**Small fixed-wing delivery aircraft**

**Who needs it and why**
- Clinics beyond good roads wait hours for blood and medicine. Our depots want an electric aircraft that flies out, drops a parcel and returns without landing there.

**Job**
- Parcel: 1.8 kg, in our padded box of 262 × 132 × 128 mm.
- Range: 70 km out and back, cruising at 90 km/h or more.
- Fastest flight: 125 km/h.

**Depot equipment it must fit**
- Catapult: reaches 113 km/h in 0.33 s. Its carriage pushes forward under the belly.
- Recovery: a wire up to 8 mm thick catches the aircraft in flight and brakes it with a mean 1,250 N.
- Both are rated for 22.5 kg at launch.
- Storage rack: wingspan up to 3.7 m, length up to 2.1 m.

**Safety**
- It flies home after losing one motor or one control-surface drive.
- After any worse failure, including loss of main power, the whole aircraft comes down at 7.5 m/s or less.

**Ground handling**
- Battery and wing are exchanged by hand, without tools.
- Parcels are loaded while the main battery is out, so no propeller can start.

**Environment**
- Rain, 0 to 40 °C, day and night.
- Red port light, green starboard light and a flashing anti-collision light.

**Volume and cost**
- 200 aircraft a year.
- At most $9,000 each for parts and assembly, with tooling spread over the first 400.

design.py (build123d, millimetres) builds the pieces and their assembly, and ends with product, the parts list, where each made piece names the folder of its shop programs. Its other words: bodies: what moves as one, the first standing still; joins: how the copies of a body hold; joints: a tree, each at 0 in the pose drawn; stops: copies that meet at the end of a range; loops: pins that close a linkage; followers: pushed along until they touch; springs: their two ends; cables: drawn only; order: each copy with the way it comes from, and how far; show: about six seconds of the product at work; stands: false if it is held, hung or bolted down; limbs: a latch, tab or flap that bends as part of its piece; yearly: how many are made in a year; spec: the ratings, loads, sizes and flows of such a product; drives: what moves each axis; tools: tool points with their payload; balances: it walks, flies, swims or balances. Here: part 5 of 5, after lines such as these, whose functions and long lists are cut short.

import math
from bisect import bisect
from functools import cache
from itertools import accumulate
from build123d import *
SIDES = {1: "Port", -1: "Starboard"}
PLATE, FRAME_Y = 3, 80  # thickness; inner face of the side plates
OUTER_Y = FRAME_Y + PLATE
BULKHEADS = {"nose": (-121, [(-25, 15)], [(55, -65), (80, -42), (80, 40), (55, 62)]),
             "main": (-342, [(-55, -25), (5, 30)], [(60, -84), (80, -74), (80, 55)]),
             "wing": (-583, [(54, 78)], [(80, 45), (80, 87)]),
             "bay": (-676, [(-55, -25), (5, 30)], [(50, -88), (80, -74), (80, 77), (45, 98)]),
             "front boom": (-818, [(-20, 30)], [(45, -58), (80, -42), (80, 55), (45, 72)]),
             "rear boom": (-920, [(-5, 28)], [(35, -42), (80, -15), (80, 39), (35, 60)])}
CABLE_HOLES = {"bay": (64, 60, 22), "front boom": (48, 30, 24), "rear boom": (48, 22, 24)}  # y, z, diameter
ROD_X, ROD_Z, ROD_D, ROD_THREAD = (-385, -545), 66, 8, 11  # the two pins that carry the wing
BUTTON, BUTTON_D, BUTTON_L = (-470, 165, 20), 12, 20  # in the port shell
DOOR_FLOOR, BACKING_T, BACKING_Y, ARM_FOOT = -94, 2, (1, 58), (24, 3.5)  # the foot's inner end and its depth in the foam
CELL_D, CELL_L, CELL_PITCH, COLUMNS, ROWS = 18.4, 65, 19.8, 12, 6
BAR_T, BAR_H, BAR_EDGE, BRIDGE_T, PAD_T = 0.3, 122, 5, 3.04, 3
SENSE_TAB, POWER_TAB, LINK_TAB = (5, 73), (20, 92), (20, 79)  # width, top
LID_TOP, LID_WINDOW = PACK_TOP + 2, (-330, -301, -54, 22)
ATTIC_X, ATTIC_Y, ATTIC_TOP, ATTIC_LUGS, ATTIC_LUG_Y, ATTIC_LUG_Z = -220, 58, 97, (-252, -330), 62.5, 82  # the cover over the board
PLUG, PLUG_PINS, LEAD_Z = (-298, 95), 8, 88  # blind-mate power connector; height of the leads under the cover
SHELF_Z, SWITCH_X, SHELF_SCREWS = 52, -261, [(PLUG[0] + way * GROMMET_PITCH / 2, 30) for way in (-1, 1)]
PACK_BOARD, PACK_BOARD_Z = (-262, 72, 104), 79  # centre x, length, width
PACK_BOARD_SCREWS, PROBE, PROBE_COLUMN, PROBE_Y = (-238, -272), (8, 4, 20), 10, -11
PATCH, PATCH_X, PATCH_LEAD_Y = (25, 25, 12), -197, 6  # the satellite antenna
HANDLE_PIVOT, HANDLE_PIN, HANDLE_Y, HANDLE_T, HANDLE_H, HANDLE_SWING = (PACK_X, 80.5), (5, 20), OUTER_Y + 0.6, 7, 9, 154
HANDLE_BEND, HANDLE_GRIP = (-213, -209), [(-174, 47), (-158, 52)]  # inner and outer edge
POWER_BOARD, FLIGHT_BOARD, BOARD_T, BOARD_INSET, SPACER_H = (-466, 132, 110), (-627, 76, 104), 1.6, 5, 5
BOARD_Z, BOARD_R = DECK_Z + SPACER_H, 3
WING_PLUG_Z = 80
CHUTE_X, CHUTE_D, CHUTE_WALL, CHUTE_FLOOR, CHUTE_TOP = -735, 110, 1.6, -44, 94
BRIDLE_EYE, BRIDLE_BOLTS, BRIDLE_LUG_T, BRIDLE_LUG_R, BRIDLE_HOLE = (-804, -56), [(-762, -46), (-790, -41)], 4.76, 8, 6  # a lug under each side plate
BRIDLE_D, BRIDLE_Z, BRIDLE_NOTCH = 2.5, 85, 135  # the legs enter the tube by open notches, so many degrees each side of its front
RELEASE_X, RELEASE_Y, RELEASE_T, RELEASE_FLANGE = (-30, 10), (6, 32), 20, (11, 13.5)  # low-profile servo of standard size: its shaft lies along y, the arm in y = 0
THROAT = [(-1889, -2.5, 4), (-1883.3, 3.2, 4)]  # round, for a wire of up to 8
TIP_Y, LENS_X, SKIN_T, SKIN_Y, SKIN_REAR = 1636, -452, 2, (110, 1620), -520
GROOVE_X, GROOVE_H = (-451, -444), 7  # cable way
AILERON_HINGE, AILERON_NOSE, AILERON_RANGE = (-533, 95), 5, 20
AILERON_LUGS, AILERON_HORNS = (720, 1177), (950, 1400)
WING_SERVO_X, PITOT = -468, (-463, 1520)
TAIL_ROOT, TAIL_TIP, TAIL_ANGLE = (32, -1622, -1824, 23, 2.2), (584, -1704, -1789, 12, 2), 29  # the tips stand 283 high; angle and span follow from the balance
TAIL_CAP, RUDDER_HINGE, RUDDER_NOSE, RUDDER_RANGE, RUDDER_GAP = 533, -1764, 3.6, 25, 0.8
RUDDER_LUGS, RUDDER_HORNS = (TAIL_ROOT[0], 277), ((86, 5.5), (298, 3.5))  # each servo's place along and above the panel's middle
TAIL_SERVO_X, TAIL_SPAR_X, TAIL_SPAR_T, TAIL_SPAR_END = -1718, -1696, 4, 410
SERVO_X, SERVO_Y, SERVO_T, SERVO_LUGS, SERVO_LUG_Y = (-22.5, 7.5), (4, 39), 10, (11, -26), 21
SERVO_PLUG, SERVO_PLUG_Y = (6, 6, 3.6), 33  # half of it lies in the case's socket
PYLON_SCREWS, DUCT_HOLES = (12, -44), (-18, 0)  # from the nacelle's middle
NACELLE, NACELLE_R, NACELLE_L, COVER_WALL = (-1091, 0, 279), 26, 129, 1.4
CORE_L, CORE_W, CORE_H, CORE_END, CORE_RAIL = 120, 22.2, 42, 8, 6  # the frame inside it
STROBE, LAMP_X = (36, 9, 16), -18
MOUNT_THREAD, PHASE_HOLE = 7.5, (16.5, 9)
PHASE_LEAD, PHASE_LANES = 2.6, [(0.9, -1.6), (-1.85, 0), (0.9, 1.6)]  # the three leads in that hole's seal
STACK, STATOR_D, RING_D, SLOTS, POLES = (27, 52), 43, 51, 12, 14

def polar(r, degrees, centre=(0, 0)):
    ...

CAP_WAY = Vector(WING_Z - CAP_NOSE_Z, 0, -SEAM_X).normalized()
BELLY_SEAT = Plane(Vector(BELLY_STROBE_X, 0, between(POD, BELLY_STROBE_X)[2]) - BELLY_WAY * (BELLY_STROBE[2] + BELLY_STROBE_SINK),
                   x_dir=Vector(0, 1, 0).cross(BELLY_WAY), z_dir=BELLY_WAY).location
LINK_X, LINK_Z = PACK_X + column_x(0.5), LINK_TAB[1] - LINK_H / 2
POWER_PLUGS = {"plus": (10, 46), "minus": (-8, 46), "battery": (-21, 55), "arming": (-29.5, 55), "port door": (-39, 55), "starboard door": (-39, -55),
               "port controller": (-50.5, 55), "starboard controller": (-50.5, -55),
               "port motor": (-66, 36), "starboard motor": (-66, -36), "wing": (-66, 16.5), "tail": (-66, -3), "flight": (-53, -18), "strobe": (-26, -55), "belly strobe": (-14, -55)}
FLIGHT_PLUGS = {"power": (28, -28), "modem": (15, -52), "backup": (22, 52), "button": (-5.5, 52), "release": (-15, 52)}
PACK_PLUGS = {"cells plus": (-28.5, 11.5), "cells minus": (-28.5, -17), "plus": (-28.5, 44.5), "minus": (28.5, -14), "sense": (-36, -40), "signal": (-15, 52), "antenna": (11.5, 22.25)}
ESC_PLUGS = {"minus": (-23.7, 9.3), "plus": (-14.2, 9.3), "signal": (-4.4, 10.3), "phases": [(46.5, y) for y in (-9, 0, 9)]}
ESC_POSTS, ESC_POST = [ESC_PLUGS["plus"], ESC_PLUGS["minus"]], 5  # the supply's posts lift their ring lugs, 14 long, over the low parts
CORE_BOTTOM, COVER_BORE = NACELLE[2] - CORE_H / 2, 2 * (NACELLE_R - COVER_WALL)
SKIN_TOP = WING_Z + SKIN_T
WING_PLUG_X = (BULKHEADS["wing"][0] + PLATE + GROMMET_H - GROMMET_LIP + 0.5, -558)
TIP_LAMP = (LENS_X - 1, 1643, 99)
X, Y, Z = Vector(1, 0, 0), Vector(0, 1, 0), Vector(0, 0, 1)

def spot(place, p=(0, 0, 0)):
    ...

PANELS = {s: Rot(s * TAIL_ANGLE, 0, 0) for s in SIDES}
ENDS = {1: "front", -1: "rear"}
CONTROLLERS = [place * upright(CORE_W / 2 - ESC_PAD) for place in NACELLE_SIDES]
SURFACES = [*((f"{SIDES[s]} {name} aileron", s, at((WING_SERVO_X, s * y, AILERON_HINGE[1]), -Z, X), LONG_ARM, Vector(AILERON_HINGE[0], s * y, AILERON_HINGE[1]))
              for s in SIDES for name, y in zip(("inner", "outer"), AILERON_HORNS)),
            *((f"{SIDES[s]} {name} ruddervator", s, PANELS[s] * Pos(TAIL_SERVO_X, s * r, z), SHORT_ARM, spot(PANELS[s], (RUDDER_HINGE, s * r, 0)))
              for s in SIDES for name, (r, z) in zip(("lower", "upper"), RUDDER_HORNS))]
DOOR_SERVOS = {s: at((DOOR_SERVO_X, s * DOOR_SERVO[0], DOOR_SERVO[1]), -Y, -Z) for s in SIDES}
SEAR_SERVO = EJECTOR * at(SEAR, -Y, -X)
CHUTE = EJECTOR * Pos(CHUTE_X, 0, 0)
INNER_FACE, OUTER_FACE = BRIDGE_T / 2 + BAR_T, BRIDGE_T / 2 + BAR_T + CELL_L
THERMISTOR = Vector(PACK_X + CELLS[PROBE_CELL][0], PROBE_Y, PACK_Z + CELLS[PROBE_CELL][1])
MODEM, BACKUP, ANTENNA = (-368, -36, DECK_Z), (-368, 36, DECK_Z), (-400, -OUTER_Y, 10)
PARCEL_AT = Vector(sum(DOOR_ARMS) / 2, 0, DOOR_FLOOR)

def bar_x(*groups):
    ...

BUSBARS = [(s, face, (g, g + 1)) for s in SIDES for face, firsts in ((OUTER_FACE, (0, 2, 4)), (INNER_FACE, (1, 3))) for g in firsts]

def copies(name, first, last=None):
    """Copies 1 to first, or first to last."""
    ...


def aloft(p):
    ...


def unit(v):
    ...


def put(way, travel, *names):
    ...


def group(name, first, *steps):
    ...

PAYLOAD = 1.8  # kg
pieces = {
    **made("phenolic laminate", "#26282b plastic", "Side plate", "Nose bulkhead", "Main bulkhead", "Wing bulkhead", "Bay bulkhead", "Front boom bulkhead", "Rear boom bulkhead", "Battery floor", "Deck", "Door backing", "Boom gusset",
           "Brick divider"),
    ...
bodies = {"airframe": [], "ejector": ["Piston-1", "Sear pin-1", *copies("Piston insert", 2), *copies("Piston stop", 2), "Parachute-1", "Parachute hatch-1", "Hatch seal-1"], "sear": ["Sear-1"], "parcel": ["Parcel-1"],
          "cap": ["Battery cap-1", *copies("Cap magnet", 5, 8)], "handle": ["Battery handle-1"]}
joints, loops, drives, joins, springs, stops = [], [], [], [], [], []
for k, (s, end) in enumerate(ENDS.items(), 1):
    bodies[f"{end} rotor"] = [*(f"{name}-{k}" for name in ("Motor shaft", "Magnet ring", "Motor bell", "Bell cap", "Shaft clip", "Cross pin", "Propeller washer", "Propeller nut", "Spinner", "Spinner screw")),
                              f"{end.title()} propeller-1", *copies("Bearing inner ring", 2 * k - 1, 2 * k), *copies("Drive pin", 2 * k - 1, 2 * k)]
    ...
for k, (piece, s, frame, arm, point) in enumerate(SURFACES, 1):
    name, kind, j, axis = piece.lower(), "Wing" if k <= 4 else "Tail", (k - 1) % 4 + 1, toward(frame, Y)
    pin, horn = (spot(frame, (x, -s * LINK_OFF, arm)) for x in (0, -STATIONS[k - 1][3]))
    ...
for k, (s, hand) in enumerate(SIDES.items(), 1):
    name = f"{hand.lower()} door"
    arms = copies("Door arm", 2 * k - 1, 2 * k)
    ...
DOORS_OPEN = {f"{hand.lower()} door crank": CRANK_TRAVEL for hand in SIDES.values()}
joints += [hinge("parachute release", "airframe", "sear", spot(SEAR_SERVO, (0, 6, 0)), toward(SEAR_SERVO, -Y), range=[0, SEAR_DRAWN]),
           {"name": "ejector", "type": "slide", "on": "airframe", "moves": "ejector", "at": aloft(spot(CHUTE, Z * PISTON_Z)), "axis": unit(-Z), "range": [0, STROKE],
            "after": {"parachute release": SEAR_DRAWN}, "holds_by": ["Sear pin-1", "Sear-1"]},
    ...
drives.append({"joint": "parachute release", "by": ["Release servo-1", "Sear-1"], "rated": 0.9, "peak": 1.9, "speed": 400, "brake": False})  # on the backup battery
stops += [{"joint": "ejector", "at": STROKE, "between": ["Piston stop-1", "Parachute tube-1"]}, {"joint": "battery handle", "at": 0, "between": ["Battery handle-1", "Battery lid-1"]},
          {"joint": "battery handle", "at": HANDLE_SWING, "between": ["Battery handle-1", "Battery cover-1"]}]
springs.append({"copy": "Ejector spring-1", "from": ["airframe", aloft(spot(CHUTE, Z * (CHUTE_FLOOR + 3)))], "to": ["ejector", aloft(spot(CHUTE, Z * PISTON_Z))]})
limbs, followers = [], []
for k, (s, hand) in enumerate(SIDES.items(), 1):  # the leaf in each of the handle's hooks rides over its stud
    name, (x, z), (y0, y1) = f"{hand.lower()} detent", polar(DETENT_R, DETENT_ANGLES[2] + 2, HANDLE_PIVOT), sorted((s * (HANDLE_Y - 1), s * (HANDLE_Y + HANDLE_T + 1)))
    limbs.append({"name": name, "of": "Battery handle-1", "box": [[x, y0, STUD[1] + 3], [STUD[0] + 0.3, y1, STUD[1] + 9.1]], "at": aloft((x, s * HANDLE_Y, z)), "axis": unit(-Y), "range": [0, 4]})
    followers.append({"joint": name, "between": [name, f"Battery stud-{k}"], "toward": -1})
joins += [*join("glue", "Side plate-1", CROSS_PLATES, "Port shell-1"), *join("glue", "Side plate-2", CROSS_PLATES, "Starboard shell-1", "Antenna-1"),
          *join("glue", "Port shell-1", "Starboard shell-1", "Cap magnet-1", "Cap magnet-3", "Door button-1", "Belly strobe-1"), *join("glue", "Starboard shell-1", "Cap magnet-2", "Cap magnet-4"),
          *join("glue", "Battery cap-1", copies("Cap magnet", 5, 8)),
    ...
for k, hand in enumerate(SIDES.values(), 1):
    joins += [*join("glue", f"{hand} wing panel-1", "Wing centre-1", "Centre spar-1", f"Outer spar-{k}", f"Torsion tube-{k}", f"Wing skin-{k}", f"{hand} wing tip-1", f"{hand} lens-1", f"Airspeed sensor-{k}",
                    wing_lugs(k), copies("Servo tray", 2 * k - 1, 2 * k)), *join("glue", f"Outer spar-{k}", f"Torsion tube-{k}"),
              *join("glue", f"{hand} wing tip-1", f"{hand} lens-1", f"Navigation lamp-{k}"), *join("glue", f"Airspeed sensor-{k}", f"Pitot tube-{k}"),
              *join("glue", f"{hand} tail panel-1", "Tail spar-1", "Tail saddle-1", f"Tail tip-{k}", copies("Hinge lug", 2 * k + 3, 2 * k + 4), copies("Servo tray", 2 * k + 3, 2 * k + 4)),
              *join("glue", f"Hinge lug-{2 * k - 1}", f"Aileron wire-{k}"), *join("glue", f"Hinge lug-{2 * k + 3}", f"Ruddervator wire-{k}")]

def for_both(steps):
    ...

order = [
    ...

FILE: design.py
    group("battery", "Battery case-1", put(Z, 140, "@bricks"), put(Z, 40, "@lid"), put(Z, 15, copies("Lid screw", 8)), put(Z, 20, "Battery board-1"), put(Z, 15, copies("Battery board screw", 4)),
          put(Z, 25, "Battery cover-1"), put(Z, 20, copies("Lid screw", 9, 12))),
    put(Z, 170, "@battery"),
    put(Z, 30, "Battery handle-1") | {"turn": {"at": aloft((HANDLE_PIVOT[0], 0, HANDLE_PIVOT[1])), "axis": unit(-Y), "angle": 90}}, put(Y, 25, "Handle pin-1"), put(-Y, 25, "Handle pin-2"),
    group("cap", "Battery cap-1", put(-CAP_WAY, 10, copies("Cap magnet", 5, 8))), put(Z, 70, "@cap"),
]

# Electrics
# Rails: 43.2 V (50.4 V full), 70 A peak: 144 cells, through the battery board's fuses (100 A, breaking 3 kA), shunt and cut-off transistors and the blind-mate connector to the power board.
#   Seating the pack closes a loop in the connector, which starts its board; the processor boots the cell monitor, charges the bus through a resistor for 0.2 s and closes the cut-off.
#   The three 8 V converters start about 0.4 s after the bus rises, so that they don't load that resistor, and run down to a bus of 14 V.
#   Unseated, or with a cell at 2.5 V, it shuts the monitor down, and with it all that the cells feed. No signal wire carries a pole: the CAN port is isolated, and the loop has 47 k in each leg.
#   Two motor branches, 43.2 V 35 A peak: each has a fast 50 A fuse (3 kA), a current sensor and a pair of 12 AWG leads up the pylon to its controller, with its own capacitors (18 A of ripple), clamp and shunt.
#   A short there, 1100 to 1300 A, melts that fuse in under 2 ms. The pack's cut-off (1600 A, or 200 A for 160 ms) and its two fuses hold, for the other motor and the servos.
#   Servo rails A and B, 8 V 5 A each, 7 A peak: step-down converters on the power board. Inner ailerons and lower ruddervators are on A, the others on B; wing and tail are fused apart.
#   Rail C, 8 V 5 A: a third converter, for the doors, both strobes and the flight board, each fused apart; it is switched to the strobes in turn, so that one flashes at a time. 5 V 0.6 A for airspeed sensors, lamps and current sensors: a fourth.
#   Emergency rail, 6 to 8 V 2 A: rail C or the backup battery, by diodes on the flight board. It feeds both processors, the modem, the release servo and the two outputs that follow.
#   Brake rail, 11 V 0.15 A: stepped up from it, fused for each controller, in its signal lead. It keeps the gate drivers and their processors alive without the pack.
#   Loading rail, 6 V 1.5 A: switched to the door servos, behind diodes. The door button wakes the flight board, which works one door after the other and goes off again.
#   The flight board charges and measures the backup battery, and switches it in for flight and loading only.
# Motors: a three-phase bridge each, on its controller, by three leads with eyes through the mount's flange. They have no mechanical brake or encoder; the windings tell the rotor's place.
# Two CAN buses, one for each processor: A has the servos of rail A, the front motor and the port door and airspeed sensor, and the pack with its RTK receiver; B has the others and a plain receiver.
# Servos: supply and CAN in one lead each, from the power board (the wing's by its blind-mate plug); the release servo's from the flight board.
# Airspeed sensors and tip lamps: by the wing's plug. Strobes: a lead each, up the pylon and down to the belly. Cell taps and thermistor: the battery board's monitor.
# Stop: rails A, B and C each feed the arming line through a diode. The arming switch opens it on both controllers' break inputs, which turn the upper transistors off and the lower ones on:
#   the shorted windings stop the propellers. The flight board pulls the same line down half a second before it frees the parachute.

def cable(d, colour, *corners):
    """Straight runs between the corners, which are rounded to over three diameters."""
    corners = [Vector(p) for p in corners]
    ways = [(b - a).normalized() for a, b in zip(corners, corners[1:])]
    stops = [(corners[0], ways[0])]
    for p, u, v in zip(corners[1:], ways, ways[1:]):
        back = max(3.2 * d * math.tan(math.radians(u.get_angle(v)) / 2), 1)
        stops += [(p - u * back, u), (p + v * back, v)]
    return {"d": d, "finish": f"{colour} rubber", "through": [["airframe", aloft(p), unit(way)] for p, way in [*stops, (corners[-1], ways[-1])]]}


def beside(corners, y, off):
    """The same way, moved by y across the aircraft and by off square to it in the side view."""
    corners = [Vector(p) for p in corners]
    ways = [(b - a).normalized() for a, b in zip(corners, corners[1:])]
    return [p + Y * y + (u + v).cross(-Y).normalized() * off for p, u, v in zip(corners, [ways[0], *ways], [*ways, ways[-1]])]


def on_board(board, p, high, z=BOARD_Z):
    return Vector(board[0] + p[0], p[1], z + BOARD_T + high)


def power_plug(name, high=2.5):
    return on_board(POWER_BOARD, POWER_PLUGS[name], high)


def flight_plug(name, high=2.5):
    return on_board(FLIGHT_BOARD, FLIGHT_PLUGS[name], high)


def pack_plug(name, high=LEAD_Z - PACK_BOARD_Z - BOARD_T):
    return on_board(PACK_BOARD, PACK_PLUGS[name], high, PACK_BOARD_Z)


MAIN_LEAD, MOTOR_LEAD, SIGNAL_LEAD, SERVO_LEAD, THIN_LEAD, FINE_LEAD = 4.5, 3.6, 2.5, 2, 1.4, 1
PLUG_END, UPRIGHT_PLUG = SERVO_X[1] + SERVO_PLUG[0] / 2, 5


def battery_cables():
    tab_x, plus, minus, signal, sense = bar_x(5), pack_plug("plus"), pack_plug("minus"), pack_plug("signal", 2.5), pack_plug("sense", 2.5)
    leads = [cable(MAIN_LEAD, colour, (tab_x, s * (INNER_FACE + 1), LEAD_Z), (tab_x + 5, end.Y, LEAD_Z), end) for s, end, colour in ((1, pack_plug("cells plus"), "red"), (-1, pack_plug("cells minus"), "black"))]
    leads += [cable(MAIN_LEAD, "red", plus, (PLUG[0] - PLUG_PINS, 66, LEAD_Z), (PLUG[0] - PLUG_PINS, PLUG[1] - 2, LEAD_Z)),
              cable(MAIN_LEAD, "black", minus, (-255, 6, LEAD_Z + 3), (-255, 42, LEAD_Z + 3), (-280, 52, LEAD_Z + 2), (PLUG[0] + PLUG_PINS, 70, LEAD_Z), (PLUG[0] + PLUG_PINS, PLUG[1] - 2, LEAD_Z)),
              cable(SERVO_LEAD, "grey", signal, (-283, 55, signal.Z), (PLUG[0], 76, signal.Z), (PLUG[0], PLUG[1] - 5, signal.Z), (PLUG[0], PLUG[1], LID_TOP))]
    z = SENSE_TAB[1] - 1.2
    taps = [(bar_x(*groups), s * (face + BAR_T / 2)) for s, face, groups in BUSBARS] + [(LINK_X + LINK_TAB[0] / 2 - 2, -INNER_FACE)]
    for k, (x, y) in enumerate(taps):
        lane, way = -39.5 - k * FINE_LEAD, 1 if k else -1  # the first tap leaves its tab aft, and so passes clear of the bridge
        leads.append(cable(FINE_LEAD, "white", (x + 2 * way, y, z), (x + 7 * way, y, z), (x + 7 * way, lane, z), (sense.X - 8, lane, z), (sense.X - 8, lane, sense.Z), (sense.X, lane, sense.Z)))
    tail, aerial = THERMISTOR + (0, -PROBE[2], CELL_D / 2 + 1.5), pack_plug("antenna", 3)
    return [*leads, cable(FINE_LEAD, "black", tail, tail - Y * 4, (tail.X, tail.Y - 4, sense.Z), (sense.X, tail.Y - 4, sense.Z)),
            cable(FINE_LEAD, "black", (PATCH_X - PATCH[0] / 2, PATCH_LEAD_Y, aerial.Z), (ATTIC_X - 4.5, PATCH_LEAD_Y, aerial.Z), (ATTIC_X - 4.5, aerial.Y, aerial.Z), aerial)]


def supply_cables():
    """From the battery's plug and the arming switch, outside the port plate and in by its window."""
    leads = []
    for name, d, colour, start, low, y, high in (("plus", MAIN_LEAD, "red", (PLUG[0] - PLUG_PINS, SHELF_Z - 14), 18, 104, 8.4), ("minus", MAIN_LEAD, "black", (PLUG[0] + PLUG_PINS, SHELF_Z - 14), 12, 104, 8.4),
                                                 ("battery", SIGNAL_LEAD, "grey", (PLUG[0], SHELF_Z - 14), 7, 98, 2.5), ("arming", SERVO_LEAD, "yellow", (SWITCH_X, SHELF_Z - 18), 3, 98, 2.5)):
        end = power_plug(name, high)
        leads.append(cable(d, colour, (start[0], PLUG[1], start[1]), (start[0], PLUG[1], low), (end.X, y, low), (end.X, y, end.Z), end))
    return leads


def way_aft(s):
    """Through the wing bulkhead's window and the bay bulkhead's hole, past the parachute."""
    y, z, _ = CABLE_HOLES["bay"]
    return [(-568, s * 54, 62), (-600, s * 58, 63), (BULKHEADS["bay"][0], s * y, z), (-750, s * 67, 48)]


def way_up(s, duct):
    """On through the boom's bulkheads, and up the pylon into a duct of the nacelle's frame."""
    x = NACELLE[0] + duct
    return [*way_aft(s), *((BULKHEADS[name][0], s * CABLE_HOLES[name][0], CABLE_HOLES[name][1]) for name in ("front boom", "rear boom")), (-950, s * 42, 22), (-1010, s * 2.2, 28),
            *((u, s * 2.2, z) for u, z in ((-1044, 30), (-1064, 42), (-1073, 62), (-1098, 88), (-1124, 145), (-1124, 195))), (x, 0, CORE_BOTTOM - 6)]


def motor_cables(k, s):
    """Each supply lead ends in a ring lug, which points from its post toward the duct."""
    hand, controller, duct = SIDES[s].lower(), CONTROLLERS[k - 1], DUCT_HOLES[k - 1]
    plug, signal = power_plug(f"{hand} motor", 4.2), power_plug(f"{hand} controller")
    leads = []
    for name, d, colour, off, first in (("plus", MOTOR_LEAD, "red", 0.5, [plug - Y * 3.6, plug + (-18, -3.6, 0)]), ("minus", MOTOR_LEAD, "black", -3.1, [plug + Y * 3.6, plug + (-18, 3.6, 0)]),
                                        ("signal", SIGNAL_LEAD, "grey", 3.7, [signal, signal + Y * s * 12, (-548, s * 65, 56)])):
        x, z = ESC_PLUGS[name]
        rise = Vector(NACELLE[0] + duct + s * off, 0, CORE_BOTTOM + CORE_RAIL + 4)
        over = [spot(controller, (x - 2, -2, 16)), spot(controller, (x, z, 16))] if name == "signal" else []
        leads.append(cable(d, colour, *first, *beside(way_up(s, duct), 0, s * off), rise, *over, spot(controller, (x, z, BOARD_T + ESC_POST + 2))))
    for (x, z), (u, v) in zip(ESC_PLUGS["phases"], PHASE_LANES):
        lane = lambda along: Vector(NACELLE) + (s * (CORE_L / 2 + along), s * (PHASE_HOLE[0] + u), v)
        leads.append(cable(PHASE_LEAD, "black", spot(controller, (x, z, -4.5)), lane(-3), lane(STACK[0] - 4.5)))
    return leads


def tail_cables(s):
    leads = []
    for (r, n), x, off in zip(RUDDER_HORNS, (TAIL_SPAR_X - 4.6, TAIL_SPAR_X - 1.8), (1.1, -1.1)):
        plug, notch = power_plug("tail", 4 + off) + (5, s * 1.5, 0), r + SERVO_PLUG_Y
        aft = [(-545, plug.Y, 55.6), (-564, -40, 60), (-602, -48, 66), (-650, -58, 64), (-690, -58, 58), (-735, -62, 30), (-778, -52, 8), (-797, -28, 0), (-797, 0, -2), (-900, 0, -6)]
        leads.append(cable(SERVO_LEAD, "grey", plug, *(Vector(p) + (s * 0.8 * (p[0] < -770), s * 1.1, off) for p in aft), (x - 1.8, s * 1.6, -6 + off), (x - 1.8, s * 1.6, 20),
                           *(spot(PANELS[s], (u, s * v, w)) for u, v, w in ((x, TAIL_ROOT[0] + 4, 6.2), (x, notch, n), (TAIL_SERVO_X + PLUG_END, notch, n)))))
    return leads


def wing_cables(s):
    rear, front, low, high = GROOVE_X[0] + 1.8, GROOVE_X[1] - 1.8, SKIN_TOP + 2, SKIN_TOP + 5
    servo = lambda y, z: [(rear, y - SERVO_PLUG_Y, z), (WING_SERVO_X + PLUG_END, y - SERVO_PLUG_Y, AILERON_HINGE[1])]
    ends = [(SERVO_LEAD, rear, low, servo(AILERON_HORNS[0], low)), (SERVO_LEAD, rear, high, servo(AILERON_HORNS[1], high)),
            (SERVO_LEAD, front, low, [(front, PITOT[1], low), (PITOT[0] + 10, PITOT[1], low)]),
            (FINE_LEAD, front, high, [(front, TIP_Y + 1.8, low + 1.5), (LENS_X - 6, TIP_Y + 1.8, low + 1.5), (LENS_X - 4, *TIP_LAMP[1:])])]
    return [cable(d, "grey", *((u, s * v, w) for u, v, w in ((WING_PLUG_X[1], 8 if x == rear else 4, z), (x, 8 if x == rear else 4, z), *last))) for d, x, z, last in ends]


def door_cable(s):
    plug, servo = power_plug(f"{SIDES[s].lower()} door"), spot(DOOR_SERVOS[s], (-14, SERVO_Y[1], 0))
    return cable(SERVO_LEAD, "grey", plug, (plug.X, servo.Y, plug.Z), (plug.X, servo.Y, servo.Z), servo)


def avionics_cables():
    """The flight board's harness rises from one upright socket, crosses over the wing's rear pin, and drops through the bulkhead's window into the other."""
    link, wing, socket_x, release = power_plug("flight", UPRIGHT_PLUG), power_plug("wing", 4) + X * 5, BULKHEADS["wing"][0] + PLATE - 12, flight_plug("release")
    inlet, button, strobe, lamp = flight_plug("power", UPRIGHT_PLUG), flight_plug("button"), power_plug("strobe"), Vector(NACELLE) + X * LAMP_X
    belly = power_plug("belly strobe")
    servo, tail = spot(SEAR_SERVO, (RELEASE_X[0] + 5, RELEASE_Y[1] - 4, RELEASE_T / 2)), Vector(BUTTON) - Y * BUTTON_L
    leads = [*(cable(SERVO_LEAD, colour, link + X * 5 * n, (link.X + 5 * n, link.Y, 74), (ROD_X[1], y, 74), (-572, y, 65), (-588, y, 65), (inlet.X, inlet.Y - 4 * n, 65), inlet - Y * 4 * n)
               for colour, n, y in (("red", 1, -36), ("black", 0, -33.5), ("grey", -1, -31))),
             cable(4, "grey", wing, wing - X * 25, (-570, 35, 62), (-620, 38, 66), (-620, 0, WING_PLUG_Z), (socket_x, 0, WING_PLUG_Z)),
             cable(SERVO_LEAD, "grey", release, release + Y * 17, (-695, 69, 57), (servo.X, 58, 82), servo + Y * 30, servo),
             cable(THIN_LEAD, "yellow", tail, tail - Y * 15, (button.X, 104, button.Z), button),
             cable(THIN_LEAD, "black", (MODEM[0] - 18, -58, 53), (-420, -68, 57), (-460, -68, 58), (-460, -88, 58), (ANTENNA[0] - 12, -88, 58), (ANTENNA[0], -OUTER_Y - 2, ANTENNA[2] + 42)),
             cable(THIN_LEAD, "white", strobe, strobe - Y * 18, (-552, -73, strobe.Z), *beside(way_up(-1, DUCT_HOLES[0]), -2.4, 1.3), lamp + (0, -3.4, -11), lamp + (0, -4.5, 8), lamp + Z * 13, lamp + Z * (CORE_H / 2 - CORE_RAIL)),
             cable(THIN_LEAD, "white", belly, (belly.X, -70, 50.5), (-552, -70, 50.5), *beside(way_up(-1, DUCT_HOLES[0])[:6], -2.4, -2.4), (-940, -50, 5), (-955, -30, -25),
                   spot(BELLY_SEAT, (0, 0, -12)), spot(BELLY_SEAT))]
    for s, name, place, colour in ((-1, "modem", MODEM, "grey"), (1, "backup", BACKUP, "red")):
        plug = flight_plug(name)
        leads.append(cable(SERVO_LEAD, colour, (place[0] - 16, s * 60, 48), (-400, s * 64, 47), (-552, s * 64, 47), (-572, s * 63, 56), (plug.X, s * 64, 56), plug))
    return leads


def bridle(s):
    """A leg of the steel wire Y, swaged through its lug; its slack lies round the parachute's bag. Pulled, it tears down through the shell, and the Y passes under the boom.
    Its stem reaches past the tail, so that canopy and lines never lie by the aircraft; that length is packed in the bag. The aircraft then hangs by the lugs, and lands on its solid nose."""
    r, (x, z), low = CHUTE_D / 2 - 4.3, BRIDLE_EYE, BRIDLE_Z - 1
    ring = lambda radius, a, height: aloft(spot(CHUTE, (*polar(radius, -s * a), height)))
    return {"d": BRIDLE_D, "finish": "stainless steel", "through": [
        ["airframe", aloft((x, s * (FRAME_Y - 1), z)), unit(Y * -s)], ["airframe", ring(CHUTE_D / 2 + 4, BRIDLE_NOTCH + 1, BRIDLE_Z), unit(polar(1, s * (BRIDLE_NOTCH + 195)))],
        *(["ejector", ring(r - 1.2 * (a < 40), a, low), unit(polar(1, s * (a - 90)))] for a in range(BRIDLE_NOTCH - 20, 30, -40))]}


cables = [*battery_cables(), *supply_cables(), *for_both(motor_cables), *(lead for s in SIDES for lead in (*tail_cables(s), *wing_cables(s), door_cable(s), bridle(s))), *avionics_cables()]


def controls(aileron, ruddervator):
    return {piece.lower(): s * aileron if "aileron" in piece else ruddervator for piece, s, *_ in SURFACES}


def spin(turns):
    return {f"{end} propeller": 360 * turns for end in ENDS.values()}

product = {
    "name": "Platform 1 fixed-wing delivery aircraft", "yearly": 200,
    "balances": True, "stands": False,  # it has no undercarriage: it lies on the catapult, hangs on the capture wire or is carried
    "pieces": pieces, "bodies": bodies, "joins": joins, "joints": joints, "loops": loops, "drives": drives, "springs": springs, "stops": stops, "limbs": limbs, "followers": followers, "cables": cables, "order": order,
    "tools": [{"on": f"Door backing-{k}", "at": aloft(PARCEL_AT + Y * s * sum(BACKING_Y) / 2), "payload_kg": PAYLOAD / 2} for k, s in enumerate(SIDES, 1)],  # each door bears half
    "show": [{"move": spin(2) | controls(AILERON_RANGE, RUDDER_RANGE), "seconds": 1, "steady": True},
             {"move": spin(4) | controls(-AILERON_RANGE, -RUDDER_RANGE), "seconds": 1, "steady": True},
             {"move": spin(6) | controls(0, 0), "seconds": 1, "steady": True},
             {"move": spin(8) | DOORS_OPEN, "seconds": 1, "steady": True},
             {"move": spin(10) | {"drop": 300}, "seconds": 1, "steady": True},
             {"move": spin(12) | dict.fromkeys(DOORS_OPEN, 0), "seconds": 1, "steady": True}],
    "spec": {"size": [1900, 3300, None], "grams": 18400, "volts": 43.2, "watts": 3000,
             "loads": [{"on": "Launch keel-1", "newtons": 1900, "way": unit(X), "at": aloft((-257, 0, -110))},
                       {"on": "Hook-1", "newtons": 1250, "way": unit(-X), "at": aloft((THROAT[0][0] + 1.7, 0, THROAT[0][1]))},
                       *({"on": f"Bridle lug-{k}", "newtons": 900, "way": unit((-1, 0, -0.3)), "at": aloft((BRIDLE_EYE[0], s * (FRAME_Y - BRIDLE_LUG_T / 2), BRIDLE_EYE[1]))} for k, s in enumerate(SIDES, 1)),
                       {"on": "Battery handle-1", "newtons": 170, "way": unit(X), "at": aloft((HANDLE_GRIP[0][0], 0, HANDLE_PIVOT[1]))}]},  # canopy opening at 28 m/s; the pack lifted at twice its weight
}
